Fire-alarm installers need a water flow switch for 3 in wet sprinkler pipes. When a sprinkler head opens, the steady flow must ring a local bell and signal the alarm panel. Short surges from pumps and mains must not. The fitter works overhead with hand tools, so the unit has to be light and go on through one hole made with the usual hole saw. Pipes run close under ceilings. The only wires on site are those of the two alarm circuits. Switching and timing parts must be replaceable without draining the pipe.

The maker is a die-casting and moulding shop with hand assembly. It has no electronics line, and each casting can have only one machining set-up.

| Need | Target or limit |
|---|---|
| Volume | 30,000 a year |
| Making cost | at most €30, assembled |
| Pipe | schedule 40: 88.9 mm outside, 77.9 mm bore, both ±1%; hole 50.8 mm |
| Alarm flow, set by the approval | never below 15 L/min, always by 38 L/min |
| Delay | adjustable from 5 s or less to at least 60 s |
| Water | 31 bar pressure class, 4 to 49 °C, up to 5 m/s in a fire |
| Contacts | two separate changeover circuits, 5 A at 250 V AC |
| Wiring | two 22.2 mm entries for ½ in conduit |
| Weather | IP65 |
| Room | 145 mm above the pipe's axis, 130 mm along the pipe |
| Mass | at most 1.2 kg |

# The design

**What 38 litres a minute can push**

In a 77.9 mm bore, 38 L/min moves at only 0.13 m/s (633 cm³/s over 47.7 cm²). Its dynamic pressure is about 9 Pa, so a 50 mm disc would feel some 0.02 N. That cannot work two switches through a pressure seal. The vane must nearly fill the bore, so that the flow has to squeeze past it and builds a real pressure difference.

In a fire the same pipe carries 5 m/s. Past a rigid vane with about 350 mm² of gap, that would need nearly 70 m/s. So the vane must be stiff at the alarm flow and fold out of the way beyond it. It must also roll up to pass a 50.8 mm hole.

**Main choices**

| Question | Chosen | Rejected, and why |
|---|---|---|
| Sensing | soft paddle, 75.5 mm wide | small vane: 0.02 N; pitot tube: 9 Pa |
| Way out of the water | rocking stem in a flexing rubber seal | turning shaft in sliding seals: can stick after years at rest |
| Delay | air bled from a diaphragm chamber | electronic timer: needs a supply, a board and a line to build it |
| Bleed | long fine groove under a dial | plain hole: under 0.04 mm across for 60 s, so dust shuts it |
| Timer's position | lying along the pipe | upright: 74 mm to the base, 4 mm of floor, 63 mm of timer and 2 mm of cover make 143 of 145 mm, before clearance or a link |
| Return spring | under the timer | in line behind it: 34 mm more makes the 115 mm case about 149 mm long |

**A paddle that fills the bore and still folds**

The paddle is LDPE with a 1.2 mm web. It clears the nominal bore by 1.2 mm at its sides and 1.8 mm at its tip. Three fanned ribs, 5 mm thick at the root and 3.7 mm near the point, hold it against the alarm flow; the web between them rolls and folds.

The stem swings 5° each side of square. At rest the return spring pulls 42 N (6.2 N/mm × 6.8 mm), 9.5 mm above the pivot. At the end of the swing it pulls about 52 N. The paddle's centre is 75.5 mm below the pivot, so the alarm force is 52 × 9.5 / 75.5 = 6.5 N, or about 7 N with the seal's drag. I estimate 33 L/min for that; a flow test must confirm it. An eccentric at the spring's fixed end shifts it by 0.4 mm, or 2.5 N, each way.

For full flow I take 55 N at the stem's lower end, an estimate of the folded paddle's drag at 5.5 m/s. The worst section is the top of the stem's 11.8 × 2.4 mm flat, 17 mm from the load: 55 × 17 / 11.3 = 83 MPa, which 304 bears, since it yields at about 210 MPa.

**Rocking through 31 bar**

The stem seal lies 2.5 to 5.7 mm below the pivot, where 5° moves the stem sideways by at most 0.5 mm. The rubber flexes and need not slide. Its rim is squeezed from 4.0 to 3.2 mm. A PTFE ring follows the stem and keeps the rubber out of the retainer's bore. Pressure on the 6 mm stem pushes up with 88 N, which the pivot pin passes to the base.

**Holding a saddle on an uncertain pipe**

One U-bolt straddles the pipe. At 27 N m each M12 nut pulls about 11.25 kN (27 / (0.2 × 0.012)). Water under the gasket lifts with 8.5 kN (3.1 MPa on a 29.5 mm radius), against 22.5 kN of clamping. The M12 thread sees 133 MPa.

Pipes vary by 1%, so the arch bears only on two narrow lands, 47 to 49° from the crown. A 3 mm gasket in a 2.3 mm recess takes up the rest. A polyethylene liner keeps the flow off the aluminium, centres the saddle in the hole, fills the hole above the paddle and stops the stem both ways.

**A minute's delay without a supply**

At rest the stem's fork holds the timer's plunger back: 42 × 9.5 = 400 N mm against the drive spring's 7.9 × 30.9 = 244 N mm. Flow takes the fork away. The drive spring then presses a diaphragm of about 25 mm effective diameter on trapped air, at up to 0.16 bar.

The air leaves by a vee groove 0.095 mm deep, running 330° round the dial at 10 mm radius. Turning the dial changes the length in use. After 2.7 mm a pin opens the chamber's duckbill valve and dumps the air. The plunger jumps, meets both switch buttons at 3.0 mm and stops at 4.5 mm. When flow ends, the duckbill refills the chamber at once.

Delay follows the fourth power of groove depth: 0.005 mm turns an estimated 70 s into 57 or 87 s. Each timer is therefore timed, and trimmed by screwing the dump pin.

**Two circuits under a low ceiling**

The entries are in the base, so the cover lifts off without disturbing conduit. They stand about 33 mm above the pipe, which leaves room only for short elbows. A moulded guard covers the slider, carries the terminals and divides the circuits.

**Pieces and processes**

| Pieces | Material and process | What it asks of the shape |
|---|---|---|
| Saddle, base | A380, die cast, one machining set-up | draft, cored bosses, all machining from one side |
| Cover | A380, die cast, powder coated | 2 mm tapered wall, open screw channels |
| U-bolt | S235 rod, bent, threads rolled, zinc plated | one radius, straight threads |
| Stem | 304 rod, flattened, milled, reamed | stock 6 mm diameter |
| Paddle | LDPE, moulded over the stem | solid hub to feed the web |
| Liner | HDPE, moulded | gate away from the gasket's face |
| Frame, guard, chamber | PBT-GF30 V0, moulded | thin even walls, few slides |
| Dial, piston, trip spool | acetal, moulded | groove formed by a ridge in the mould |
| Saddle gasket, stem seal; diaphragm | EPDM; silicone, pressed | parting off the sealing faces |
| Retainer, clamp plate | 304, blanked | flat |
| Adjuster | zinc, die cast | draft, cored hole |
| Plunger; dump pin | brass; 304, cold headed | small heads, rolled threads |
| Springs | stainless 304 spring wire, coiled | closed ends or hooks |
| Flat gaskets, film, cushion, label | sheet, die cut | stock thickness |

Mass favours aluminium over zinc: the cover, about 50 cm³, weighs 0.13 kg instead of 0.33 kg. Cost favours the moulded groove, the single set-ups and stock bought parts: microswitches, terminals, duckbill, filters, wave spring, pivot pin, PTFE ring, plugs and fasteners.

**Building it from the water upwards**

1. Snap the liner into the saddle and fit the gasket.
2. Pass the stem and paddle up through the throat. Add seal, ring, retainer, neck gasket and pivot pin.
3. Screw on the base, which clamps the seal and traps the pin. Pressure-test.
4. Build the timer, switches and terminals as one module.
5. Fit the adjuster and return spring; set the preload.
6. Lower the module over the stem; a ramp on its slider draws the plunger back. Drive two screws, then time and trim.
7. Fit cover gasket, cover, label, U-bolt and nuts.

**Check against the brief**

| Target | Verdict |
|---|---|
| Cost and volume | not costed, nor planned for 30,000 a year; the choices above serve both, but parts, machining, hand assembly and the timing of each unit must be added up against €30, and tools, staff and timing stations planned for that volume, before release |
| Pipe and hole | hole met for the collar, 50 mm in 50.8 mm; whether the paddle and its ribs roll up small enough to pass has to be tried. Pipe range to be tested: in the smallest pipe, in warm water, the paddle's tip has an estimated 0.3 mm left |
| Alarm flow | missed: estimated 31 to 38 L/min in the nominal bore, but 39 when hot, at 31 bar and set tight, and 39 to 47 in a pipe 1% over size. The vane must trip at about half the present force (47 × √0.5 = 33 L/min), which takes weaker return and drive springs and lighter switches; flow tests must show that it keeps above 15 L/min in the smallest pipe and below 38 in the largest. The model that follows has none of the changes I ask for from here on, and can't be released until the springs, the switches and the saddle are put right |
| Delay | to be tested: estimated 2 to 70 s with the present drive spring; a weaker one presses the air out more slowly, so both ends have to be worked out again |
| 31 bar, 4 to 49 °C, 5 m/s | missed as long as a nut pulled past 27 N m by hand could crack the saddle under pressure; the rest to be tested |
| Contacts | met: two changeover switches rated 10 A at 250 V; the lighter ones must still carry 5 A |
| Entries | met with short elbows; a 29 mm locknut just fits, with the cover off |
| IP65 | to be tested, with plugs or sealed fittings |
| Room | met with the cover on: 131 mm above the axis, 115 mm along the pipe; missed for lifting the cover off, which takes about 185 mm above the axis, and for passing the vane into the pipe, whose tip goes from the pipe's top to 37 mm below the axis: 131 + 44 + 37 = 212 mm. Under a lower ceiling the unit must go on the pipe's side, where its saddle reaches only 66 mm above the axis; fitting instructions, which the model doesn't include yet, must say so, and the flow tests must cover that position |
| Mass | to be weighed: estimated 0.8 kg |
| Replacement without draining | missed on top of a pipe with 145 mm of room, where the cover can't come off; met where there are 185 mm to lift it off, above the pipe or beside it: two cover screws and two module screws open no water seal |

The saddle's notches are expected to yield slightly at 27 N m, so that torque is a limit. A nut pulled tighter by hand could crack the casting under pressure, so the notches must be strengthened until the U-bolt's threads stretch before the casting cracks, at 48 N m or more (27 × 235 / 133, from the yield of S235); the section has to be worked out, and adds mass.

I accept these weak spots:
- The gasket is squeezed by about 32% at the crown of the smallest pipe.
- The spring's stainless hook bears on a zinc adjuster, though on the dry side.
- There is no test lever; the switch is tried by flow.

design.py (build123d, millimetres) builds the pieces and their assembly, and ends with product, the parts list, where each made piece names the folder of its shop programs. Its other words: bodies: what moves as one, the first standing still; joins: how the copies of a body hold; joints: a tree, each at 0 in the pose drawn; after: joints that move first; holds_by: the pair that keeps a setting, or hand, or load; stops: copies that meet at the end of a range; followers: pushed along until they touch; springs: their two ends; cables: drawn only; order: each copy with the way it comes from, and how far; show: about six seconds of the product at work; stands: false if it is held, hung or bolted down; mounted: what a wall, door or bench holds; comes_out: pulls right out; pushed: stays until it is moved on; bends: pressed aside as the other moves; part_of: the larger machine; yearly: how many are made in a year; spec: the ratings, loads, sizes and flows of such a product. Part 1 of 2:

FILE: design.py
"""Vane-type waterflow switch with an air retard, for a 3 in sprinkler pipe. The water runs toward -y."""
from math import cos, radians, sin, sqrt, tan

from build123d import *


# Pipe: 3 in schedule 40 (ASME B36.10), 1% over or under size, with a 2 in hole
PIPE_D, PIPE_BORE, PIPE_HOLE, PIPE_Z = 88.9, 77.9, 50.8, 53.5

# U-bolt: its M12 threads are rolled up from the rod
ROD_D, LEG_D, LEG_X, LEG_L, LEG_THREAD = 11, 12, 51.5, 60, 25

# Saddle; heights from the pipe's axis
EAR_X, EAR_R, EAR_Z, DECK_Z, DECK_ROUND = 55, 11, 30.5, 49, 1.5
HORN_TIP, HORN_ROOT = (41.5, 18), 58
NECK_R, NECK_Z, BOSS_D, BOSS_GRID = 21, 73.6, 11, (35, 35, 2, 2)
GUSSET_W, GUSSET_FOOT, GUSSET_TOP, GUSSET_ROOT = 9.5, 40.5, 24.5, 3
ARROW_X, ARROW_Y, ARROW_W, ARROW_H = 32, (-7, -13, -18), 6.5, 0.8  # tail, barbs and tip of the flow arrows
WAIST_R = 31
LAND, RELIEF = (47, 49), 0.25  # the arch bears only between these angles from the crown, where the nuts bend it least
GROOVE_R, GROOVE_DEPTH, GASKET_W, GASKET_T = 29.5, 2.3, 3, 3  # squeezed by 23%, and by 12% on the largest pipe at 31 bar
NECK_GASKET, NECK_GASKET_R, NECK_GASKET_T, NECK_GAP, BOSS_HOLE = (45, 45), 5, 0.5, 0.4, 5.5  # squeezed by a fifth
EAR_WALL, EAR_RIB, DECK_T, HORN_T, BELLY_Z, EAR_HOLE, BOSS_TAP = 5, 11, 6, 7, 26.5, 13, 14
NECK_WALL, SEAT_WALL, POCKET_Z = 2.8, 2.2, 54
NECK_CORE, RIB_CORE = (21.5, 5, 53), (34.3, 3.8, 47.5)  # core pins: distance from the axis, diameter and top
THROAT_D, SEAT_D, SEAT_DEPTH = 14.4, 20, 3.8  # bore for the liner and the stem seal

# Throat liner; heights from the pipe's axis
DAM_T, DAM_Z, DAM_GAP = 3, 32.5, (23, 15)
LINER_T, COLLAR_H, BARB, BARB_H, STOP_Z, STOP_L = 2, 2, 0.3, 1.4, 48.5, 8

# Paddle; heights from the pivot
PADDLE_D, PADDLE_T, PADDLE_TOP = PIPE_BORE - 2.4, 1.2, -44.5
PADDLE_H, PADDLE_RISE = PADDLE_D - 0.7, 0.25  # slightly oval, so that its tip clears the smallest pipe in warm water
HUB_W, HUB_T, HUB_TOP, HUB_END = 15.5, 5.5, -37, -58
RIB_W, RIB_FAN, RIB_L, RIB_POINT = 4.5, 26, (49, 45), 6
RIB_T = (5, 3.7)  # at the root and near the point: the web stays flat up to the alarm flow, and folds beyond it
LEAN = 5  # the vane leans upstream at rest, and as far downstream in alarm

# Stem, pivot and seal retainer
STEM_D, STEM_END, STEM_TOP, STEM_CHAMFER = 6, -52, 31.5, 0.5
STEM_FLAT, KEY_D, KEY_AT = 17, 4, 7
FORK_W, FORK_DEPTH = 4.2, 7
HOOK_Z, HOOK_D, HOOK_W = 9.5, 4.6, 2
PIN_D, PIN_L, PIN_BORE = 3, 24, 3.03
RETAINER_D, RETAINER_BORE, RETAINER_T = SEAT_D - 0.2, 7, 1
SEAL_D, SEAL_WEB, SEAL_SLEEVE = SEAT_D - 2, 1.6, 3.2  # the squeezed rim has room to bulge outward
BACKUP = (6.1, 9, 0.5)  # this ring follows the stem, and keeps the seal out of the retainer's bore

# Cover; heights from the base's underside
RIM, BAND, HOOD, CROWN = (73.5, 115), (67.5, 106.5), (63.5, 102.5), (52, 84)
RIM_H, BAND_H, EAVE_H, COVER_H = 6, 21, 50.5, 57
CORNER_R, HOOD_DRAFT, CHANNEL_W, CHANNEL_Y, CHANNEL_FLARE = 8, 3, 10.5, 45.5, 35
FLUTE_R, FLUTE_DEPTH = 40, 0.3
LABEL, LABEL_R, LABEL_T = (28, 40), 1.5, 0.25
WALL, SINK = 2, 3  # the screws are sunk in the channels' floors
COVER_GASKET_T, COVER_GAP, SEAL_RING = 3, 2, (4.2, 7.9, 1)  # the foam is squeezed by a third

# Base
BASE, BASE_R, LEDGE_T = (68.5, 110), 2, 2
TABLE, BASE_T, MOUND_D, MOUND_H = (62.5, 101), 4, 31, 5.5
CONDUIT_D, CONDUITS = 22.2, [(-17, -36.5), (17, -36.5)]  # for short 1/2 in conduit elbows, turned outward, with locknuts of 29 across (NEMA FB 1)
SUNK_D, SUNK_DEPTH = 11.2, 0.2  # the ISO 10642 heads lie below the locknuts' seats
MOUNTS, MOUNT_TAP, PEGS = [(-10, 3), (10, 3)], 7, [(-23, -2.5), (23, -2.5)]
EARTH, EARTH_H, EARTH_TAP, EARTH_WASHER = (22, 41), 13, 9, (4.3, 9, 0.5)
POST_H, POST_TAP = BAND_H - SINK - WALL, 9.5
ANCHOR_D, ANCHOR_L, ANCHOR_TAP = 5, 6.5, 6
FENCE_X, FENCE_Y, FENCE_T = 7, (-23, -4), 1.8

# Springs (wire, outside, active coils, free length) and the adjuster
RETURN_SPRING, RETURN_L = (1.4, 10, 8.5, 27), 33.8  # 42 N, against drive spring, seal and friction; the vane trips at about 7 N, or 33 L/min
DRIVE_SPRING = (0.7, 11.5, 4, 25)  # 7.9 N at rest; 6.2 N at the trip, where switches, fold and duckbill take 4.5 N
BARREL_D, BARREL_H, THROW, ADJUSTER_AF, ADJUSTER_T = 5.2, 1.8, 0.4, 7, 1.5  # the throw sets the spring by 2.5 N each way

# Frame, guard and plunger; y from the pivot, heights from the plunger's axis
LEVER, STROKE, ROOT_R = 28, 4.5, 0.5
FLOOR_W, FLOOR_BACK, FLOOR_Z, FLOOR_T, FRAME_DRAFT = 55, -26.5, -12, 2, 0.6
PLATE_Y, PLATE_T, BUSH_Y, BUSH_H = 19, 2.5, 8.5, 18
CHEEK_Y, CHEEK_L, CHEEK_T, SLIDE_PLAY = -15, 17, 1.7, 0.15
GUARD_Y, GUARD_T, GUARD_LEAN, DIVIDER_Y, DIVIDER_Z, POST_CORE = -6.5, 1.7, 4, -33, 17.5, 7.5
PLUNGER_D, PLUNGER_END, PLUNGER_THREAD, PLUNGER_HEAD = 3.5, 21.3, 2.5, (5.5, 1.6)
PLUNGER_NUT, HEAD_SLOT, HEAD_ROUND = (PLUNGER_THREAD, 5, 2), (0.6, 0.7), 0.4
SLEEVE_D, SPOOL_W, SPOOL_T, SPOOL_GRIP, KEEL_T = 7.2, 28, 2.5, 5, 2
RAMP, RAMP_Z = 30, -1  # as the module is lowered, the fork meets this ramp and draws the plunger back
PISTON_D, PISTON_Y, PISTON_L, PISTON_T, PISTON_HUB, PISTON_COLLAR = 22, 16.3, 6.6, 1.8, 5.5, 6.5

# Air chamber, diaphragm and dump valve
FLANGE_R, FLANGE_T, BOLT_R, LOBE_R = 22.5, 2, 19, 5.5
CAVITY_R, CAVITY_DEPTH, CHAMBER_H, BOLT_H, SPIGOT_D, SPIGOT_H = 14, 6.3, 8.3, 4.5, 4, 1
SHEET_T, SHEET_GAP, FOLD_T = 1.5, 1.2, 0.5
CLAMP_D, CLAMP_BORE, CLAMP_T = 21, 2.7, 1
VALVE_R, VALVE_D, VALVE_L, VALVE_BILL, VALVE_SEAT, TOWER_R = 19, 6.4, 7, 3, 0.8, 4.3
DUMP_D, DUMP_SHANK, DUMP_TIP_D, DUMP_L = 2.5, 11.5, 1.2, 21.5
DUMP_HEAD, DUMP_NUT, DUMP_TAP = (4.4, 1.6), (DUMP_D, 5, 1.25), 5
DUMP_AT = 2.7  # stroke at which the pin is through the duckbill's lips; screwing it 0.3 either way trims the delay by a quarter

# Dial
DIAL_D, DIAL_T, DIAL_H, DIAL_WELL, JOURNAL_D = 28, 2.5, 6, 23.6, 5
DIAL_RANGE, DIAL_SET, TICKS = 330, 120, 12  # 2 to about 70 s, set to 25 s
PORT_R, PORT_D, BLEED_DEPTH, BLEED_ANGLE = 10, 1.2, 0.095, 60  # the bleed groove is a vee
FILTER = (3, 2)  # a plug in the port and one in the vent keep dust from the groove
DIAL_SEAL, DIAL_SEAL_T, SEAL_PORT_D, DIAL_WASHER_T = (7, 27), 0.25, 2, 0.8
DIAL_SPRING = (5.2, 8, 1.5)  # it presses the dial on the film with 25 N, and follows the cushion if that settles
CUSHION_T, CUSHION_GAP = 2, 1.35

# Subminiature microswitches, and shrouded terminal strips of 8 mm pitch
SWITCH, SWITCH_X, SWITCH_HOLES, SWITCH_HOLE_D, SWITCH_TOP = (6.4, 10.2, 19.8), 15.5, 9.5, 2.35, 7.3
BUTTON_H, BUTTON_Z, PRESS = 1.7, 2.75, 1.5  # they change over within 1.1 mm
TAGS, TAG_L = (8.3, -0.5, -7.8), 3.5  # common, normally open, normally closed
STRIP, STRIP_H, STRIP_X, STRIP_Y, STRIP_PITCH = (22, 16, 7.5), 12, 13, -18, 8
TERMINAL, TERMINAL_Z, TERMINAL_BORE = (4.2, 11, 5), 4, 3.2

# Places that follow from the sizes
SIDES, CENTRE = (-1, 1), [(0, 0)]
TILT, SLOPE = radians(LEAN), tan(radians(FRAME_DRAFT))
SEAT_R, COLLAR_R, THROAT_Z = PIPE_D / 2, PIPE_HOLE / 2 - 0.4, NECK_Z - SEAT_DEPTH
BASE_Z = PIPE_Z + NECK_Z + NECK_GAP
PIVOT_Z = BASE_Z + PIN_D / 2
AXIS_Z, SPRING_Z = PIVOT_Z + LEVER, PIVOT_Z + HOOK_Z
MOUNT_H, FLOOR_TOP, LID_Z = AXIS_Z + FLOOR_Z - BASE_Z, FLOOR_Z + FLOOR_T, SLEEVE_D / 2 + SLIDE_PLAY
MOUTH_R = (PIVOT_Z - PIPE_Z - STOP_Z) * tan(TILT) + STEM_D / 2 / cos(TILT)
BACKUP_Y = (PIN_D / 2 + RETAINER_T + BACKUP[2] / 2) * tan(TILT)
SPRING_Y = (HOOK_D + RETURN_SPRING[0]) / 2 - HOOK_Z * sin(TILT)
ANCHOR, ANCHOR_H = (0, SPRING_Y - RETURN_L + (BARREL_D + RETURN_SPRING[0]) / 2), SPRING_Z - BASE_Z - BARREL_H / 2
SPOOL_Y = CHEEK_Y - STROKE
NOSE_Y = -(STEM_TOP - STEM_CHAMFER) * sin(TILT) - sqrt(STEM_D**2 - FORK_W**2) / 2 * cos(TILT)
PLUNGER_Y = SPOOL_Y - SPOOL_T
PLUNGER_BODY, PLUNGER_L = PISTON_Y - PISTON_HUB - PLUNGER_Y, PLUNGER_END - PLUNGER_Y
DRIVE_L, ARM_Z = PISTON_Y - PISTON_T - BUSH_Y, PISTON_T - PISTON_L
CHAMBER_Y, DIAL_FACE = PLATE_Y + SHEET_GAP, CHAMBER_H + CUSHION_GAP + DIAL_SEAL_T
DUMP_Y = CHAMBER_Y + VALVE_L - DUMP_AT - DUMP_L
DIAL_Y, JOURNAL_H, DIAL_ZERO = CHAMBER_Y + DIAL_FACE, DIAL_FACE + DIAL_T + DIAL_SPRING[2], (360 - DIAL_RANGE) / 2
CASE_Y = CHEEK_Y - PRESS + BUTTON_H
SWITCH_Y, SWITCH_Z, TAG_Y = CASE_Y + SWITCH_TOP, LID_Z - 0.1 - SWITCH[0] / 2, CASE_Y + SWITCH[1] + TAG_L
LEGS, COVER_SCREWS = [(s * LEG_X, 0) for s in SIDES], [(0, s * CHANNEL_Y) for s in SIDES]
BOLTS = [(BOLT_R * cos(radians(a)), BOLT_R * sin(radians(a))) for a in range(30, 360, 60)]
SWITCH_PEGS = [(s * SWITCH_X + k * SWITCH_HOLES / 2, SWITCH_Y) for s in SIDES for k in SIDES]
STRIP_PEGS, STRIP_SCREWS = [[(s * (STRIP_X + k * STRIP_PITCH / 2), STRIP_Y) for s in SIDES] for k in SIDES]
GUARD_FOOT, STRIP_Z = FLOOR_TOP + 0.2, LID_Z + GUARD_T
GUARD_MOUTH = Plane((0, GUARD_Y, STRIP_Z), z_dir=(0, -1, -tan(radians(GUARD_LEAN))))

CUT, KEEP = Mode.SUBTRACT, Mode.INTERSECT
UP, DOWN = (Align.CENTER, Align.CENTER, Align.MIN), (Align.CENTER, Align.CENTER, Align.MAX)


def station(y):
    """A plane across the plunger, with its x up and its z toward the dial."""
    return Plane((0, y, 0), (0, 0, 1), (0, 1, 0))


def turned(*points, mode=Mode.ADD):
    """A revolve about z of the outline through (radius, z) points."""
    add(Solid.revolve(Face(Wire.make_polygon([(r, 0, z) for r, z in points])), 360, Axis.Z), mode=mode)


def posts(places, d, start, end, draft=0, mode=Mode.ADD):
    """Round posts or holes of diameter d at the height end, which widen toward start by their draft."""
    with Locations(*places):
        turned((0, start), (d / 2 + abs(end - start) * tan(radians(draft)), start), (d / 2, end), (0, end), mode=mode)


def tapped(places, top, d, pitch, depth):
    """Blind tapped holes, drilled two pitches deeper than the thread."""
    posts(places, d, top, top - depth, mode=CUT)
    posts(places, d - pitch, top, top - depth - 2 * pitch, mode=CUT)


def level(part, z):
    return part.faces().filter_by(Plane.XY).filter_by_position(Axis.Z, z - 0.01, z + 0.01)


def roots(part, *heights):
    """The edges where bosses and ribs rise from the level faces at these heights."""
    return [edge for z in heights for face in level(part, z) for wire in face.inner_wires() for edge in wire.edges()]


def lobe(big, small, reach):
    """A circle at the origin and a smaller one out along x, with their tangents."""
    s = (big - small) / reach
    c = sqrt(1 - s * s)
    with BuildSketch(mode=Mode.PRIVATE) as outline:
        Circle(big)
        with Locations((reach, 0)):
            Circle(small)
        Polygon((big * s, -big * c), (reach + small * s, -small * c), (reach + small * s, small * c), (big * s, big * c), align=None)
    return outline.sketch


def pipe_ring(inner, outer, low, high, draft=0):
    """A ring round the pipe's hole that follows the pipe, from low to high above its surface; its rim widens downward by the draft."""
    with BuildPart(mode=Mode.PRIVATE) as p:
        with BuildSketch(Plane.XZ):
            Circle(SEAT_R + high)
            Circle(SEAT_R + low, mode=CUT)
        extrude(amount=2 * WAIST_R, both=True)
        turned((inner, 0), (outer + DECK_Z * tan(radians(draft)), 0), (outer, DECK_Z), (inner, DECK_Z), mode=KEEP)
    return p.part


def saddle_plan(inset):
    with BuildSketch(mode=Mode.PRIVATE) as plan:
        with PolarLocations(0, 2):
            add(lobe(WAIST_R - inset, EAR_R - inset, EAR_X))
    return plan.sketch


def saddle_gussets(top):
    """Both gussets, blended into a strip of the deck."""
    apex = DECK_Z + (NECK_Z - DECK_Z) * GUSSET_FOOT / (GUSSET_FOOT - GUSSET_TOP)
    with BuildPart(mode=Mode.PRIVATE) as p:
        with BuildSketch(Plane.XY.offset(DECK_Z)):
            Rectangle(2 * EAR_X, GUSSET_W)
        extrude(amount=top - DECK_Z, taper=1.5)
        with BuildSketch(Plane.XZ):
            Polygon((-GUSSET_FOOT, DECK_Z), (GUSSET_FOOT, DECK_Z), (0, apex), align=None)
        extrude(amount=GUSSET_W, both=True, mode=KEEP)
        fillet(p.edges().group_by(Axis.Z)[1], 1.5)
        with Locations((0, 0, DECK_Z)):
            Box(2 * LEG_X, GUSSET_W + 2 * GUSSET_ROOT + 1, 1, align=DOWN)
        fillet(roots(p, DECK_Z), GUSSET_ROOT)
    return p.part


def saddle_cores():
    """Pockets under the ears, pins under the gussets and bosses, and the liner's throat. All but the throat are blind."""
    with BuildPart(mode=Mode.PRIVATE) as p:
        with BuildSketch(Plane.XY.offset(HORN_TIP[1])) as plan:  # these open in the arch, since a solid ear would be porous
            add(saddle_plan(EAR_WALL))
            Circle(LEG_X - EAR_HOLE / 2 - 1, mode=KEEP)
            Circle(GROOVE_R + 1.4, mode=CUT)
            Rectangle(2 * EAR_X, EAR_RIB, mode=CUT)  # this rib leads the nut's load into the gusset
            fillet([v for v in plan.vertices() if abs(v.Y) > 1], 1.8)
        extrude(amount=DECK_Z - DECK_T - HORN_TIP[1], taper=2.5)
        posts([(s * RIB_CORE[0], 0) for s in SIDES], RIB_CORE[1], HORN_TIP[1], RIB_CORE[2], 2.5)
        posts([at for at in PolarLocations(NECK_CORE[0], 8) if abs(at.position.X) > 1], NECK_CORE[1], EAR_Z, NECK_CORE[2], 2.5)
        fillet(p.edges().filter_by_position(Axis.Z, DECK_Z - DECK_T - 0.1, NECK_Z).filter_by(Plane.XY), 0.6)
        posts(CENTRE, THROAT_D - 2 * (SEAT_DEPTH + 1) * tan(radians(2)), EAR_Z, NECK_Z + 1, 2)
    return p.part


def saddle_casting(stock=0):
    """The saddle before it is machined, with stock on the neck."""
    top = NECK_Z + stock
    land = [(SEAT_R * sin(radians(a)), SEAT_R * cos(radians(a))) for a in LAND]
    tail, barb, tip = ARROW_Y
    with BuildPart() as p:
        extrude(Plane.XY.offset(DECK_Z).reverse() * saddle_plan(0), amount=DECK_Z - HORN_TIP[1], taper=1.5)
        fillet(p.edges().group_by(Axis.Z)[-1], DECK_ROUND)
        with BuildSketch(Plane.XZ) as front:  # arch and horns
            with BuildLine():
                Line(CenterArc((0, 0), SEAT_R + RELIEF, 90, 2 - LAND[0]) @ 1, land[0])
                RadiusArc(*land, SEAT_R)
                RadiusArc(land[1], HORN_TIP, SEAT_R)
                Polyline(HORN_TIP, (HORN_ROOT, EAR_Z), (2 * EAR_X, EAR_Z), (2 * EAR_X, top), (0, top))
                mirror(about=Plane.YZ)
            make_face()
            fillet(front.vertices().group_by(Axis.Y)[0], 2)
        extrude(amount=2 * WAIST_R, both=True, mode=KEEP)
        extrude(Plane.XY.offset(HORN_TIP[1]) * saddle_plan(HORN_T), amount=BELLY_Z - HORN_TIP[1], taper=3, mode=CUT)
        with BuildPart(mode=CUT) as recess:  # for the liner's flange and the gasket
            add(pipe_ring(0, GROOVE_R - 0.1, -1, GROOVE_DEPTH, 2))
            fillet(recess.faces().sort_by(Axis.Z)[-1].edges(), ROOT_R)
        with BuildSketch(Plane.XY.offset(DECK_Z)) as neck:  # neck and its four bosses
            Circle(NECK_R)
            for angle in (45, -45):
                SlotCenterToCenter(BOSS_GRID[0] * sqrt(2), BOSS_D, rotation=angle)
            fillet([v for v in neck.vertices() if abs(v.Y) > 1 and v.center().length < NECK_R + 0.1], 1.5)
        extrude(amount=top - DECK_Z, taper=1)
        fillet(roots(p, DECK_Z), 1.4)
        add(saddle_gussets(top))
        with BuildSketch(Plane.XY.offset(DECK_Z)):  # arrows point downstream
            with GridLocations(2 * ARROW_X, 0, 2, 1):
                Polygon((1.2, tail), (-1.2, tail), (-1.2, barb), (-ARROW_W / 2, barb), (0, tip), (ARROW_W / 2, barb), (1.2, barb), align=None)
        extrude(amount=ARROW_H, taper=15)
        with BuildPart(mode=CUT) as pocket:  # the neck is cored from its dry top
            with BuildSketch(Plane.XY.offset(top).reverse()):
                Circle(NECK_R - 0.5 - NECK_WALL)
            extrude(amount=top - POCKET_Z, taper=2)
            posts(CENTRE, SEAT_D + 2 * SEAT_WALL, POCKET_Z, top, 2, CUT)
            fillet(pocket.edges().group_by(Axis.Z)[0], 1)
        add(saddle_cores(), mode=CUT)
        posts(LEGS, EAR_HOLE, HORN_TIP[1], DECK_Z, 2, CUT)
        posts(GridLocations(*BOSS_GRID), 2.8, top, top - 12, 2.5, CUT)
    return p.part


def make_saddle():
    with BuildPart() as p:
        add(saddle_casting())
        posts(CENTRE, SEAT_D, NECK_Z, THROAT_Z, mode=CUT)
        tapped(GridLocations(*BOSS_GRID), NECK_Z, 5, 0.8, BOSS_TAP)
    return p.part


def make_saddle_gasket():
    """It is stretched round the liner's collar, and the pipe squeezes it into the saddle's recess."""
    return pipe_ring(COLLAR_R - 0.3, COLLAR_R - 0.3 + GASKET_W, GROOVE_DEPTH - GASKET_T, GROOVE_DEPTH)


def make_u_bolt():
    with BuildPart() as p:
        with BuildLine(Plane.XZ):
            Line((-LEG_X, LEG_L), (-LEG_X, 0))
            CenterArc((0, 0), LEG_X, 180, 180)
            Line((LEG_X, 0), (LEG_X, LEG_L))
        with BuildSketch(Plane((-LEG_X, 0, LEG_L))):
            Circle(ROD_D / 2)
        sweep()
        posts(LEGS, LEG_D, LEG_L - LEG_THREAD, LEG_L)
        chamfer(p.edges().group_by(Axis.Z)[-1], 1)
    return p.part

def stem_blank():
    """A rod whose lower end is pressed flat and pierced, to key the paddle."""
    flat, shoulder = (1.96 * STEM_D, 0.4 * STEM_D), STEM_END + STEM_FLAT + 1.2 * STEM_D
    with BuildPart(mode=Mode.PRIVATE) as p:
        with BuildSketch(Plane.XY.offset(STEM_END + STEM_FLAT)):
            Rectangle(*flat)
        with BuildSketch(Plane.XY.offset(shoulder)):
            Circle(STEM_D / 2)
        loft()
        with Locations((0, 0, STEM_END)):
            Box(*flat, STEM_FLAT, align=UP)
        posts(CENTRE, STEM_D, shoulder, STEM_TOP)
        with Locations((0, 0, STEM_END + KEY_AT)):
            Cylinder(KEY_D / 2, STEM_D, rotation=(90, 0, 0), mode=CUT)
    return p.part


def make_stem():
    with BuildPart() as p:
        add(stem_blank())
        chamfer(p.edges().group_by(Axis.Z)[-1], STEM_CHAMFER)
        Cylinder(PIN_BORE / 2, 2 * STEM_D, rotation=(0, 90, 0), mode=CUT)
        with BuildSketch(Plane.XY.offset(HOOK_Z)):  # groove for the spring's hook
            Circle(STEM_D)
            Circle(HOOK_D / 2, mode=CUT)
        extrude(amount=HOOK_W / 2, both=True, mode=CUT)
        with Locations((0, 0, STEM_TOP)):
            Box(FORK_W, 2 * STEM_D, FORK_DEPTH, align=DOWN, mode=CUT)
    return p.part

def make_paddle():
    end = HUB_END - RIB_L[0]
    with BuildPart() as p:
        with BuildSketch(Plane.XZ) as web:
            with Locations((0, PIPE_Z + PADDLE_RISE - PIVOT_Z)):
                Ellipse(PADDLE_D / 2, PADDLE_H / 2)
            Rectangle(PADDLE_D, -2 * PADDLE_TOP, mode=CUT)
            with Locations((0, PADDLE_TOP)):  # the web runs into the hub with a radius, so that it doesn't tear when it folds
                Rectangle(HUB_W - 0.5, 7)
            fillet(web.vertices().group_by(Axis.Y)[-2].filter_by_position(Axis.X, -HUB_W, HUB_W), 3)
        extrude(amount=PADDLE_T / 2)
        with BuildPart():  # hub and three ribs, which run out into the web
            with BuildSketch(Plane.XZ):
                with Locations((0, (HUB_TOP + HUB_END) / 2)):
                    Rectangle(HUB_W, HUB_TOP - HUB_END)
                for side in (-1, 0, 1):
                    with Locations(Location((side * (HUB_W - RIB_W - 1) / 2, HUB_END + 1), side * RIB_FAN)):
                        tip = -RIB_L[abs(side)]
                        Polygon((-RIB_W / 2, 0), (-RIB_W / 2, tip + RIB_POINT), (-0.8, tip), (0.8, tip), (RIB_W / 2, tip + RIB_POINT), (RIB_W / 2, 0), align=None)
            extrude(amount=HUB_T / 2, taper=8)
            with BuildSketch(Plane.YZ):
                Polygon((0, 0), (-HUB_T / 2, 0), (-HUB_T / 2, STEM_END), (-RIB_T[0] / 2, HUB_END - 2), (-RIB_T[1] / 2, end + RIB_POINT),
                        (-PADDLE_T / 2 - 0.4, end), (0, end), align=None)
            extrude(amount=PADDLE_D, both=True, mode=KEEP)
        mirror(about=Plane.XZ)
        add(make_stem(), mode=CUT)
    return p.part


def make_liner():
    """It keeps the flow off the casting. Its collar centres the saddle in the pipe's hole, two dams shut that hole
    over the vane, its flared mouth stops the stem both ways, and its barb snaps over the throat, into the stem seal."""
    neck, foot = THROAT_D / 2 - 0.05, SEAT_R - 1
    with BuildPart() as p:
        with BuildSketch(Plane.XZ.offset(-DAM_T / 2)):  # dams
            Circle(SEAT_R + GROOVE_DEPTH - 1)
            with Locations((0, DAM_Z)):
                Rectangle(PIPE_D, SEAT_R, align=UP[1:], mode=KEEP)
                Polygon((-DAM_GAP[0] / 2, 0), (DAM_GAP[0] / 2, 0), (DAM_GAP[1] / 2, SEAT_R - DAM_Z), (0, SEAT_R), (-DAM_GAP[1] / 2, SEAT_R - DAM_Z), align=None, mode=CUT)
        extrude(amount=DAM_T)
        with BuildSketch(Plane.XY.offset(DECK_Z).reverse()):
            Rectangle(PIPE_D, DAM_T)
        extrude(amount=DECK_Z - DAM_Z, taper=1, mode=KEEP)
        with BuildPart():  # flange and collar
            add(pipe_ring(0, WAIST_R, -COLLAR_H, GROOVE_DEPTH))
            add(pipe_ring(0, COLLAR_R - LINER_T - 0.2, -COLLAR_H - 1, GROOVE_DEPTH - LINER_T, 1), mode=CUT)
        posts(CENTRE, 2 * COLLAR_R - 0.3, DECK_Z, DAM_Z, 0.6, KEEP)
        with BuildPart():  # tube
            turned((0, foot), (neck + (THROAT_Z - foot) * tan(radians(2)), foot), (neck, THROAT_Z), (neck + BARB + 0.05, THROAT_Z + 0.1),
                   (neck + BARB + 0.05, THROAT_Z + 0.4), (neck - 0.3, THROAT_Z + BARB_H), (0, THROAT_Z + BARB_H))
            add(pipe_ring(0, WAIST_R, -5, GROOVE_DEPTH - LINER_T), mode=CUT)
        turned((0, foot), (MOUTH_R + 2, foot), (MOUTH_R, STOP_Z), (MOUTH_R - STOP_L * tan(TILT), STOP_Z + STOP_L),
               (neck - 1.5, THROAT_Z + BARB_H), (0, THROAT_Z + BARB_H), mode=CUT)
    return p.part


def make_stem_seal():
    """EPDM of 50 Shore A. The rim centres on the liner's barb and is squeezed by a fifth; the sleeve is stretched by an eighth; the web flexes close under the pivot."""
    rim, bore, recess = (SEAT_DEPTH + NECK_GAP - RETAINER_T) / 0.8, STEM_D / 2 - 0.35, BACKUP[1] / 2 + 0.3
    with BuildPart() as p:
        turned((bore, -BACKUP[2]), (bore, -SEAL_SLEEVE), (3.9, -SEAL_SLEEVE), (4.3, -SEAL_WEB), (6.7, -SEAL_WEB),
               (7.2, -rim), (SEAL_D / 2, -rim), (SEAL_D / 2, 0), (recess, 0), (recess, -BACKUP[2]))
    return p.part


def make_washer(bore, outside, thickness):
    with BuildPart() as p:
        Cylinder(outside / 2, thickness, align=UP)
        Hole(bore / 2)
    return p.part


def make_retainer():
    return make_washer(RETAINER_BORE, RETAINER_D, RETAINER_T)


def make_neck_gasket():
    """It keeps rain from the base's screw holes and stem slot."""
    with BuildPart() as p:
        with BuildSketch():
            RectangleRounded(*NECK_GASKET, NECK_GASKET_R)
            Circle(PIN_L / 2 + 0.5, mode=CUT)
            with GridLocations(*BOSS_GRID):
                Circle(BOSS_HOLE / 2, mode=CUT)
        extrude(amount=NECK_GASKET_T)
    return p.part


def base_casting():
    with BuildPart() as p:
        with BuildSketch():
            RectangleRounded(*BASE, BASE_R)
        extrude(amount=LEDGE_T, taper=3)
        with BuildSketch(Plane.XY.offset(LEDGE_T)):
            RectangleRounded(*TABLE, CORNER_R - WALL)
        extrude(amount=BASE_T - LEDGE_T, taper=4)
        posts(CENTRE, MOUND_D, BASE_T, MOUND_H, 45)
        posts(MOUNTS, 7, BASE_T, MOUNT_H, 2)
        posts(PEGS, 5, BASE_T, MOUNT_H, 2)
        posts(PEGS, 2.7, MOUNT_H, MOUNT_H + FLOOR_T - 0.2, 3)
        posts([EARTH], 9, BASE_T, EARTH_H, 2)
        with BuildSketch(Plane.XY.offset(ANCHOR_H).reverse()):  # the spring's hook lies on this post, round the adjuster
            with Locations((0, (ANCHOR_L - ANCHOR_D) / 2 - ANCHOR[1])):
                SlotOverall(ANCHOR_L, ANCHOR_D, rotation=90)
        extrude(amount=ANCHOR_H - BASE_T, taper=-2)
        fillet(roots(p, LEDGE_T, BASE_T, MOUND_H), 0.8)
        posts(COVER_SCREWS, 8, BASE_T, POST_H, 1.5)
        fillet([edge for edge in roots(p, BASE_T) if abs(edge.center().X) < 5 and abs(edge.center().Y) > CHANNEL_Y - 5], ROOT_R)
        with BuildSketch(Plane.XY.offset(MOUNT_H).reverse()):  # fences keep wires off the return spring, and bear the frame
            with Locations(*[(s * FENCE_X, -sum(FENCE_Y) / 2) for s in SIDES]):
                SlotOverall(FENCE_Y[1] - FENCE_Y[0], FENCE_T, rotation=90)
        extrude(amount=MOUNT_H - BASE_T, taper=-1.5)
        fillet([edge for edge in p.edges(Select.LAST) if edge.bounding_box().max.Z < MOUND_H + 0.1], ROOT_R)
        with BuildSketch(Plane((0, 0, -PIN_D / 2), (0, 0, 1), (1, 0, 0))):  # the pivot pin's seat
            add(lobe(PIN_D / 2 + 0.25, PIN_D / 2 + 0.05, PIN_D))
        extrude(amount=PIN_L / 2 + 0.2, both=True, mode=CUT)
        with BuildSketch(Plane.XY.offset(MOUND_H).reverse()):  # the slot guides the stem sideways
            SlotOverall(10, STEM_D + 0.3, rotation=90)
        extrude(amount=MOUND_H, taper=-3, mode=CUT)
        posts(CONDUITS, CONDUIT_D, BASE_T, 0, 3, CUT)
        posts(GridLocations(*BOSS_GRID), BOSS_HOLE, BASE_T, 0, 3, CUT)
        posts(GridLocations(*BOSS_GRID), 5, BASE_T, BASE_T - SUNK_DEPTH - (SUNK_D - 5) / 2, 45, CUT)
    return p.part


def make_base():
    with BuildPart() as p:
        add(base_casting())
        tapped(COVER_SCREWS, POST_H, 4, 0.7, POST_TAP)
        tapped([EARTH], EARTH_H, 4, 0.7, EARTH_TAP)
        tapped(MOUNTS, MOUNT_H, 3, 0.5, MOUNT_TAP)
        tapped([ANCHOR], ANCHOR_H, 2.5, 0.45, ANCHOR_TAP)
    return p.part


def make_cover_gasket():
    with BuildPart() as p:
        with BuildSketch():
            RectangleRounded(*BASE, BASE_R)
            RectangleRounded(*TABLE, CORNER_R - WALL, mode=CUT)
        extrude(amount=COVER_GASKET_T)
    return p.part


def cover_form(inset):
    """The cover as a solid, or what lies so far inside its surface."""
    def plan(size, corner):
        return size[0] - 2 * inset, size[1] - 2 * inset, corner - inset

    with BuildPart(mode=Mode.PRIVATE) as p:
        with BuildSketch(Plane.XY.offset(BAND_H - inset)):
            RectangleRounded(*plan(HOOD, CORNER_R))
        extrude(amount=EAVE_H - BAND_H + 0.7 * inset, taper=HOOD_DRAFT)
        with BuildSketch(Plane.XY.offset(COVER_H - inset), mode=Mode.PRIVATE) as crown:
            RectangleRounded(*plan(CROWN, CORNER_R - 1))
        loft([p.faces().sort_by(Axis.Z)[-1], crown.sketch.face()], ruled=True)
        fillet(p.edges().filter_by(Plane.XY).group_by(Axis.Z)[2], 5 - inset)
        fillet(p.edges().filter_by(Plane.XY).group_by(Axis.Z)[1], 3 - inset)
        hood = p.part
        with BuildPart(mode=CUT) as channels:  # screw channels; the eave's bevel runs on round each
            with BuildSketch(Plane.XY.offset(BAND_H - inset)):
                with GridLocations(0, 2 * CHANNEL_Y + 10, 1, 2):
                    SlotCenterToCenter(10, CHANNEL_W + 2 * inset, rotation=90)
            extrude(amount=EAVE_H - BAND_H + 0.7 * inset + 0.5, taper=-HOOD_DRAFT)
            extrude(channels.faces().group_by(Axis.Z)[-1], amount=COVER_H - EAVE_H + 1, taper=-CHANNEL_FLARE)
            fillet(channels.edges().filter_by(Plane.XY).group_by(Axis.Z)[1], 3 - inset)
        fillet(new_edges(hood, channels.part, combined=p.part).filter_by_position(Axis.Z, BAND_H + 1, COVER_H + 1), 1.5)
        with BuildSketch():
            RectangleRounded(*plan(BAND, CORNER_R))
            with GridLocations(0, BAND[1] + 2 * (FLUTE_R - FLUTE_DEPTH - inset), 1, 2):  # each channel runs on as a faint flute
                Circle(FLUTE_R, mode=CUT)
        extrude(amount=BAND_H - inset, taper=1.5)
        with BuildSketch():
            RectangleRounded(*plan(RIM, 3.5))
        extrude(amount=RIM_H - inset * (RIM_H - LEDGE_T - COVER_GAP) / WALL, taper=2)
        fillet(p.edges().filter_by(Plane.XY).filter_by_position(Axis.Z, 1, BAND_H + 1), 0.6)
    return p.part


def make_cover():
    with BuildPart() as p:
        add(cover_form(0))
        with BuildPart(mode=CUT):
            add(cover_form(WALL))
            with BuildSketch(Plane.XY.offset(BAND_H - WALL).reverse()):  # pads that the screws draw onto the posts
                with GridLocations(0, 2 * CHANNEL_Y + 10, 1, 2):
                    SlotCenterToCenter(10, 12.5, rotation=90)
            extrude(amount=SINK, taper=4, mode=CUT)
        posts(COVER_SCREWS, SEAL_RING[1] + 0.6, BAND_H, BAND_H - SINK, 4, CUT)
        posts(COVER_SCREWS, 4.5, BAND_H - SINK, POST_H, 5, CUT)
    return p.part


def make_label():
    with BuildPart() as p:
        with BuildSketch():
            RectangleRounded(*LABEL, LABEL_R)
        extrude(amount=LABEL_T)
    return p.part


def flange_outline():
    return lobe(FLANGE_R, LOBE_R, VALVE_R)


def make_frame():
    seat = SWITCH_Z - SWITCH[0] / 2
    with BuildPart() as p:
        with BuildSketch(Plane((0, FLOOR_BACK, FLOOR_Z))) as floor:
            Rectangle(FLOOR_W, PLATE_Y - FLOOR_BACK, align=(Align.CENTER, Align.MIN))
            fillet(floor.vertices().group_by(Axis.Y)[0], 3)
        extrude(amount=FLOOR_T)
        with BuildPart():  # front plate
            with BuildSketch(station(PLATE_Y)):
                add(flange_outline())
                Polygon((FLOOR_Z, -FLANGE_R - 1), (2, 0.05 - FLANGE_R), (2, FLANGE_R - 0.05), (FLOOR_Z, FLANGE_R + 1), align=None)
            extrude(amount=-PLATE_T)
            with BuildSketch(Plane.YZ):
                with Locations((PLATE_Y - PLATE_T, FLOOR_Z)):
                    Polygon((0, 0), (40 * SLOPE, 40), (-5, 0), (40 * SLOPE, -40), align=None)
            extrude(amount=FLOOR_W, both=True, mode=CUT)
        with Locations(station(PLATE_Y)):  # spigots set the diaphragm's squeeze, and take the chamber's screws
            posts(BOLTS, SPIGOT_D - 0.1, 0, SHEET_GAP + SPIGOT_H, 1)
        with BuildSketch(Plane.XY.offset(FLOOR_TOP)):  # the plunger's bush
            with Locations((0, BUSH_Y - PLATE_T / 2)):
                RectangleRounded(DRIVE_SPRING[1] + 2, PLATE_T + 0.1, 0.5)
        extrude(amount=BUSH_H, taper=FRAME_DRAFT)
        with BuildSketch(Plane((0, CHEEK_Y + CHEEK_L / 2, FLOOR_TOP))):  # cheeks guide and stop the spool, and part the switches' tags from the stem
            with GridLocations(2 * LID_Z + CHEEK_T, 0, 2, 1):
                RectangleRounded(CHEEK_T, CHEEK_L + 2 * SLOPE * (-SLEEVE_D / 2 - FLOOR_TOP), 0.4)
        extrude(amount=LID_Z - FLOOR_TOP, taper=FRAME_DRAFT)
        posts(STRIP_SCREWS, 4.8, FLOOR_TOP, LID_Z, FRAME_DRAFT)
        posts(SWITCH_PEGS, 3.6, FLOOR_TOP, seat, 1)
        posts(SWITCH_PEGS, SWITCH_HOLE_D - 0.2, seat, SWITCH_Z + 2, 0.5)
        fillet(p.edges().filter_by(Axis.X).filter_by_position(Axis.Y, BUSH_Y + 1, PLATE_Y - 1), ROOT_R)
        fillet(roots(p, FLOOR_TOP), ROOT_R)
        with BuildSketch(Plane.XY.offset(FLOOR_Z).reverse()):  # ribs under the floor brace the front plate
            with GridLocations(29.5, 0, 2, 1):
                Rectangle(1.6, 2 * PLATE_Y - PLATE_T)
        extrude(amount=4, taper=1)
        with BuildSketch(Plane.XY.offset(FLOOR_Z - 2)):  # openings for the stem and the piston
            RectangleRounded(2 * LID_Z - 0.1, 12.4, 3)
            with Locations((0, (BUSH_Y + 0.6 + PLATE_Y - PLATE_T) / 2)):
                Rectangle(PISTON_D - 1, PLATE_Y - PLATE_T - BUSH_Y - 0.6)
        extrude(amount=FLOOR_T + 4, mode=CUT)
        posts(STRIP_SCREWS, 1.7, LID_Z, FLOOR_Z + POST_CORE, 0.5, CUT)
        posts(STRIP_SCREWS, 2.3, FLOOR_Z, FLOOR_Z + POST_CORE, 1, CUT)
        posts(MOUNTS, 3.4, FLOOR_TOP + 1, FLOOR_Z, 1, CUT)
        posts(PEGS, 3.2, FLOOR_TOP, FLOOR_Z, 1, CUT)
        add(frame_pins(), mode=CUT)
    return p.part


def frame_pins():
    """The frame's level holes, through the front plate and the bush."""
    with BuildPart(mode=Mode.PRIVATE) as p:
        posts(CENTRE, 2 * CAVITY_R, 0, -PLATE_T - 0.5)
        posts(CENTRE, PLUNGER_D + 0.2, 0, BUSH_Y - PLATE_T - 1 - PLATE_Y)
        posts([(VALVE_R, 0)], DUMP_D + 1, 0, -PLATE_T - 0.5)
        posts(BOLTS, 1.7, SHEET_GAP + SPIGOT_H, -PLATE_T - 0.5, 0.5)
    return station(PLATE_Y) * p.part


def make_guard():
    """It shuts the spool off from the field wires, holds the switches on their pegs and carries the terminals. Its divider parts the two circuits."""
    foot, ahead = Plane((0, FLOOR_BACK, GUARD_FOOT)), (Align.CENTER, Align.MIN)
    with BuildPart() as p:
        with BuildSketch(foot) as plan:
            Rectangle(FLOOR_W, -FLOOR_BACK, align=ahead)
            fillet(plan.vertices().group_by(Axis.Y)[0], 3)
        extrude(amount=STRIP_Z - GUARD_FOOT, taper=FRAME_DRAFT)
        split(bisect_by=GUARD_MOUTH)  # the open side leans, since the mould's halves shut on each other there
        with BuildSketch(foot):
            with Locations((0, DIVIDER_Y - FLOOR_BACK)):
                RectangleRounded(2.2, GUARD_Y - DIVIDER_Y - 1, 0.8, align=ahead)
        extrude(amount=DIVIDER_Z - GUARD_FOOT, taper=FRAME_DRAFT)
        fillet(p.edges(Select.NEW).filter_by_position(Axis.Z, GUARD_FOOT + 1, STRIP_Z + 0.1), ROOT_R)
        with BuildPart(mode=CUT) as room:
            with BuildSketch(foot):
                with Locations((0, GUARD_T)):
                    RectangleRounded(FLOOR_W - 2 * GUARD_T, -FLOOR_BACK, 1.3, align=ahead)
            extrude(amount=LID_Z - GUARD_FOOT, taper=FRAME_DRAFT)
            fillet(room.edges().group_by(Axis.Z)[-1], ROOT_R)
        posts(STRIP_PEGS, 2.2, STRIP_Z, STRIP_Z + 4, 0.5)
        posts(STRIP_SCREWS, 2.4, STRIP_Z, LID_Z, 1, CUT)
    return p.part


def slotted_pin(head, *shank):
    """A pin along z through (radius, z) points, under a slotted head."""
    with BuildPart() as p:
        turned((0, -head[1]), (head[0] / 2, -head[1]), (head[0] / 2, 0), *shank, (0, shank[-1][1]))
        fillet([p.edges().sort_by(Axis.Z)[k] for k in (0, -1)], HEAD_ROUND)
        with Locations((0, 0, -head[1])):
            Box(head[0] + 1, *HEAD_SLOT, align=UP, mode=CUT)
    return p.part


def make_plunger():
    """Its head places the spool, and its shoulder the piston."""
    return slotted_pin(PLUNGER_HEAD, (PLUNGER_D / 2, 0), (PLUNGER_D / 2, PLUNGER_BODY), (PLUNGER_THREAD / 2, PLUNGER_BODY), (PLUNGER_THREAD / 2, PLUNGER_L))

def make_spool():
    """Its nose rests on the fork, and its bar presses both switches. Two keels ride on the frame's floor, and end in the ramp."""
    nose, keel = NOSE_Y - SPOOL_Y, -FLOOR_TOP - SLIDE_PLAY
    with BuildPart() as p:
        with BuildSketch() as shank:
            Circle(SLEEVE_D / 2)
            Rectangle(keel, SLEEVE_D, align=(Align.MAX, Align.CENTER))
            fillet(shank.vertices().group_by(Axis.X)[0], 0.8)
            with Locations((-keel, 0)):
                SlotOverall(2 * keel - SLEEVE_D, SLEEVE_D - 2 * KEEL_T, mode=CUT)
        extrude(amount=nose, taper=0.5)
        with BuildSketch(Plane.XZ):
            Polygon((RAMP_Z, nose), (-keel, nose), (-keel, nose - (keel + RAMP_Z) * tan(radians(RAMP))), align=None)
        extrude(amount=SLEEVE_D, both=True, mode=CUT)
        with BuildSketch():
            add(shank.sketch)
            RectangleRounded(SLEEVE_D, SPOOL_W, 1.5)
        extrude(amount=-SPOOL_T)
        posts(CENTRE, PLUNGER_D + 0.1, nose, SPOOL_GRIP - SPOOL_T, 0.5, CUT)
        Hole(PLUNGER_D / 2 - 0.04)
    return p.part


def make_piston(pin_thread=DUMP_D):
    """The cup backs the diaphragm and seats the drive spring; its arm carries the dump pin."""
    with BuildPart() as p:
        posts(CENTRE, PISTON_D - 0.3, -PISTON_L, 0, 1)
        fillet(p.edges().sort_by(Axis.Z)[-1], 0.8)
        with BuildSketch(Plane.XY.offset(-PISTON_L)):
            add(lobe(PISTON_D / 2 - 1, 2.8, VALVE_R))
        extrude(amount=PISTON_T)
        posts([(VALVE_R, 0)], 5.4, -PISTON_L, ARM_Z - DUMP_TAP, 1)
        posts(CENTRE, PISTON_D - 0.3 - 2 * PISTON_T, -PISTON_L, -PISTON_T, 1, CUT)
        posts(CENTRE, 8.2, -PISTON_T, -PISTON_HUB, 5)
        posts(CENTRE, PISTON_COLLAR, 0, SHEET_GAP, 2)  # the clamp plate bottoms on this collar
        fillet(level(p, -PISTON_T).edges(), ROOT_R)
        Hole(PLUNGER_THREAD / 2 + 0.05)
        with Locations((VALVE_R, 0)):
            Hole(pin_thread / 2)
    return p.part

def make_dump_pin():
    return slotted_pin(DUMP_HEAD, (DUMP_D / 2, 0), (DUMP_D / 2, DUMP_SHANK), (DUMP_TIP_D / 2, DUMP_SHANK + 1), (DUMP_TIP_D / 2, DUMP_L))


def make_diaphragm():
    """Its narrow rim and centre bead are squeezed by a fifth; the fold rolls between the piston and the frame."""
    low, inner, outer, bore = PISTON_Y - PLATE_Y, PISTON_D / 2, CAVITY_R - 0.05, PISTON_COLLAR / 2 + 0.2
    web, bead = low + SHEET_GAP - 0.2, low + SHEET_T
    with BuildPart() as p:
        with BuildSketch():
            add(lobe(BOLT_R - 2.2, LOBE_R, VALVE_R))
            Circle(outer, mode=CUT)
            with Locations(*BOLTS):
                Circle(SPIGOT_D / 2 + 0.1, mode=CUT)
            with Locations((VALVE_R, 0)):
                Circle(DUMP_D / 2 + 0.5, mode=CUT)
        extrude(amount=SHEET_T)
        with BuildSketch(Plane.XZ):
            with BuildLine():
                hub = Polyline((inner, low), (bore, low), (bore, bead), (bore + 2, bead), (bore + 2.5, web), (inner - 0.3, web),
                               (inner + FOLD_T, low + 0.3), (inner + FOLD_T, low))
                rim = Polyline((outer, low), (outer, SHEET_T), (outer - FOLD_T, FOLD_T), (outer - FOLD_T, low))
                for end in (0, 1):
                    TangentArc(hub @ end, rim @ end, tangent=(0, -1))
            make_face()
        revolve(axis=Axis.Z)
    return p.part


def make_clamp_plate():
    return make_washer(CLAMP_BORE, CLAMP_D, CLAMP_T)


def make_chamber():
    tower = DIAL_FACE + DIAL_T
    with BuildPart() as p:
        extrude(flange_outline(), amount=FLANGE_T)
        with BuildSketch(Plane.XY.offset(FLANGE_T)):  # screw bosses
            for angle in (30, 90, 150):
                SlotCenterToCenter(2 * BOLT_R, 5.2, rotation=angle)
        extrude(amount=BOLT_H - FLANGE_T, taper=1)
        posts(CENTRE, 2 * (CAVITY_R + FLANGE_T) - 0.2, FLANGE_T, CHAMBER_H, 1)
        posts([(VALVE_R, 0)], 2 * TOWER_R, FLANGE_T, tower, 1)
        posts(CENTRE, JOURNAL_D - 0.1, CHAMBER_H, JOURNAL_H, 0.6)
        posts(CENTRE, 2 * CAVITY_R - 0.2, 0, CAVITY_DEPTH, 1, CUT)
        fillet([*roots(p, FLANGE_T, CHAMBER_H), *level(p, CAVITY_DEPTH).edges()], ROOT_R)
        with BuildSketch(Plane((VALVE_R - 1.5, 0, tower))):  # the dial's pointer
            RegularPolygon(2.4, 3, rotation=180)
        extrude(amount=0.5, taper=5)
        posts(CENTRE, 1.75, JOURNAL_H, JOURNAL_H - 6.3, 0.5, CUT)
        posts(BOLTS, SPIGOT_D + 0.2, 0, SPIGOT_H, 1, CUT)
        posts(BOLTS, 2.4, BOLT_H, SPIGOT_H, 0.5, CUT)
        posts([(VALVE_R, 0)], 5, 0, tower - FLANGE_T, 0.6, CUT)
        posts([(VALVE_R, 0)], VALVE_D + 0.3, 0, VALVE_SEAT, 1, CUT)
        with BuildSketch():  # passage from the duckbill to the cavity
            Rectangle(VALVE_R, 1.6, align=(Align.MIN, Align.CENTER))
        extrude(amount=3, taper=2, mode=CUT)
        posts([(-PORT_R, 0)], FILTER[0] + 2.2, CAVITY_DEPTH, CAVITY_DEPTH - FILTER[1], 2)
        posts([(-PORT_R, 0)], FILTER[0] - 0.08, CAVITY_DEPTH, CAVITY_DEPTH - FILTER[1], mode=CUT)
        posts([(-PORT_R, 0)], PORT_D, CAVITY_DEPTH, CHAMBER_H, mode=CUT)
    return p.part


def make_dial_seal(thickness=DIAL_SEAL_T):
    """A slick film that roofs the bleed groove; it is thin enough to follow the dial's face."""
    with BuildPart() as p:
        add(make_washer(*DIAL_SEAL, thickness))
        with Locations((-PORT_R, 0)):
            Hole(SEAL_PORT_D / 2)
    return p.part


def make_dial_cushion():
    return make_dial_seal(CUSHION_T)


def make_dial():
    """Air runs from the seal's port along the bleed groove to the vent; the lug stops on the valve's tower."""
    vent, flank = PolarLocations(PORT_R, 1, DIAL_RANGE / 2), BLEED_DEPTH * tan(radians(BLEED_ANGLE / 2))
    with BuildPart() as p:
        with BuildSketch():
            Circle(DIAL_D / 2)
            with PolarLocations(DIAL_D / 2 + 1.5, TICKS - 1, 2 * DIAL_ZERO, DIAL_RANGE):
                Circle(2.2, mode=CUT)
            with Locations((DIAL_D / 2, 0)):
                SlotCenterToCenter(2, 3.2)
        extrude(amount=DIAL_H, taper=1)
        posts(CENTRE, DIAL_WELL, DIAL_H, DIAL_T, 1, CUT)
        fillet(level(p, DIAL_T).edges(), ROOT_R)
        posts(CENTRE, JOURNAL_D + 0.25, DIAL_T, 0, 0.5, CUT)
        posts(vent, FILTER[0] + 2.2, DIAL_T, DIAL_T + FILTER[1], 2)
        posts(vent, FILTER[0] - 0.08, DIAL_T, DIAL_T + FILTER[1], mode=CUT)
        posts(vent, PORT_D, DIAL_T, 0, 2, CUT)
        with BuildSketch(Plane.XZ.rotated((0, 0, -DIAL_RANGE / 2))):
            Polygon((PORT_R - flank, 0), (PORT_R + flank, 0), (PORT_R, BLEED_DEPTH), align=None)
        revolve(axis=Axis.Z, revolution_arc=DIAL_RANGE, mode=CUT)
        with BuildSketch(Plane.XY.offset(DIAL_H)):  # ticks
            with PolarLocations(DIAL_D / 2 - 1.5, TICKS, DIAL_ZERO):
                Rectangle(4, 0.6)
        extrude(amount=-0.4, mode=CUT)
    return p.part


def make_adjuster():
    """An eccentric in the return spring's hook: a spanner turns it, and a screw clamps it on the anchor post."""
    with BuildPart() as p:
        posts([(THROW, 0)], BARREL_D - 0.1, BARREL_H, 0, 2)
        with BuildSketch(Plane((THROW, 0, BARREL_H))):
            RegularPolygon(ADJUSTER_AF / 2, 6, major_radius=False, rotation=30)
        extrude(amount=ADJUSTER_T, taper=2)
        posts(CENTRE, 2.6, BARREL_H + ADJUSTER_T, 0, 2, CUT)
    return p.part


def make_drive_spring():
    wire, outside = DRIVE_SPRING[:2]
    return make_washer(outside - 2 * wire, outside, DRIVE_L)


def make_return_spring():
    wire, outside = RETURN_SPRING[:2]
    return make_washer(outside - 2 * wire, outside, RETURN_L)


def make_duckbill():
    barrel = VALVE_L - VALVE_BILL
    with BuildPart() as p:
        turned((0, 0), (VALVE_D / 2, 0), (VALVE_D / 2, 1), (2.1, 1), (2.1, barrel), (0, barrel))
        for r, lips, mode in ((2.1, (4.4, 1.3), Mode.ADD), (1.5, (3.2, 0.05), CUT)):
            with BuildSketch(Plane.XY.offset(barrel)):
                Circle(r)
            with BuildSketch(Plane.XY.offset(VALVE_L)):
                Rectangle(*lips)
            loft(mode=mode)
        Cylinder(1.5, barrel, align=UP, mode=CUT)
    return p.part


def make_filter():
    with BuildPart() as p:
        Cylinder(FILTER[0] / 2, FILTER[1], align=UP)
    return p.part


def make_plug():
    """A blind grommet shuts each conduit entry until a fitting takes its place."""
    neck, lip, grip = CONDUIT_D / 2, CONDUIT_D / 2 + 2, 0.2
    with BuildPart() as p:
        turned((0, -1), (lip, -1), (lip, grip), (neck, grip), (neck, BASE_T - grip), (lip, BASE_T - grip), (lip - 1, BASE_T + 1),
               (neck - 2, BASE_T + 1), (neck - 2, 1), (0, 1))
    return p.part


def make_switch():
    with BuildPart() as p:
        with Locations((0, SWITCH[1] / 2 - SWITCH_TOP)):
            Box(*SWITCH)
        with Locations(*[(0, SWITCH[1] - SWITCH_TOP, z) for z in TAGS]):
            Box(2, 2 * TAG_L, 0.5)
        with Locations(*[(0, 0, s * SWITCH_HOLES / 2) for s in SIDES]):
            Cylinder(SWITCH_HOLE_D / 2, SWITCH[0], rotation=(0, 90, 0), mode=CUT)
        with Locations((0, -SWITCH_TOP, BUTTON_Z)):
            Box(3.1, 2 * (3 + PRESS), 2.1, mode=CUT)
    return p.part


def make_button():
    with BuildPart() as p:
        with Locations((0, (3 - BUTTON_H) / 2 - SWITCH_TOP, BUTTON_Z)):
            Box(3, 3 + BUTTON_H, 2)
        fillet(p.edges().group_by(Axis.Y)[0].filter_by(Axis.X), 0.8)
    return p.part


def make_strip():
    """The shroud of three terminals: a tunnel for each, and a chimney over each screw."""
    with BuildPart() as p:
        Box(*STRIP, align=UP)
        posts(GridLocations(STRIP_PITCH, STRIP_PITCH, 3, 2), 5.6, 0, STRIP_H)
        posts(GridLocations(STRIP_PITCH, STRIP_PITCH, 3, 2), 3.9, TERMINAL_Z, STRIP_H, mode=CUT)
        posts(GridLocations(STRIP_PITCH, 0, 2, 1), 2.4, 0, STRIP_H, mode=CUT)
        with Locations((0, 0, TERMINAL_Z)), GridLocations(STRIP_PITCH, 0, 3, 1):
            Box(TERMINAL[0], STRIP[1], TERMINAL[2], mode=CUT)
    return p.part


def make_terminal():
    """A sleeve with two clamp screws: the field wire enters one end, and the switch's lead the other."""
    with BuildPart() as p:
        Box(*TERMINAL)
        Cylinder(TERMINAL_BORE / 2, TERMINAL[1], rotation=(90, 0, 0), mode=CUT)
        with Locations(*[(0, s * STRIP_PITCH / 2, TERMINAL[2] / 2 + 1) for s in SIDES]):
            add(make_screw(2.6, 1.8, 3.6, 1.6))
    return p.part


def make_nut(d, flats, height):
    with BuildPart() as p:
        with BuildSketch():
            RegularPolygon(flats / 2, 6, major_radius=False)
        extrude(amount=height)
        turned((d / 2, 0), (flats / 2, 0), (0.6 * flats, 0.07 * flats), (0.6 * flats, height - 0.07 * flats), (flats / 2, height), (d / 2, height), mode=KEEP)
    return p.part


def make_screw(d, length, head_d, head_h, point=0.12, key=0):
    """A round-headed screw with a cross recess, or with a hexagon socket of that key and its tamper pin."""
    with BuildPart() as p:
        Cylinder(head_d / 2, head_h, align=UP)
        fillet(p.edges().sort_by(Axis.Z)[-1], (0.8 if key else 0.55) * head_h)
        turned((0, 0), (d / 2, 0), (d / 2, point * d - length), (d / 2 - min(point, 0.4) * d, -length), (0, -length))
        with BuildSketch(Plane.XY.offset(head_h)):
            if key:
                RegularPolygon(key / 2, 6, major_radius=False)
                Circle(key / 6, mode=CUT)
            else:
                Rectangle(head_d / 2, d / 5)
                Rectangle(d / 5, head_d / 2)
        extrude(amount=-0.6 * head_h, mode=CUT)
    return p.part


def make_sunk_screw(d, length, key):
    with BuildPart() as p:
        turned((0, 0), (SUNK_D / 2, 0), (d / 2, (d - SUNK_D) / 2), (d / 2, 0.1 * d - length), (0.4 * d, -length), (0, -length))
        with BuildSketch():
            RegularPolygon(key / 2, 6, major_radius=False)
        extrude(amount=-2.2, mode=CUT)
    return p.part
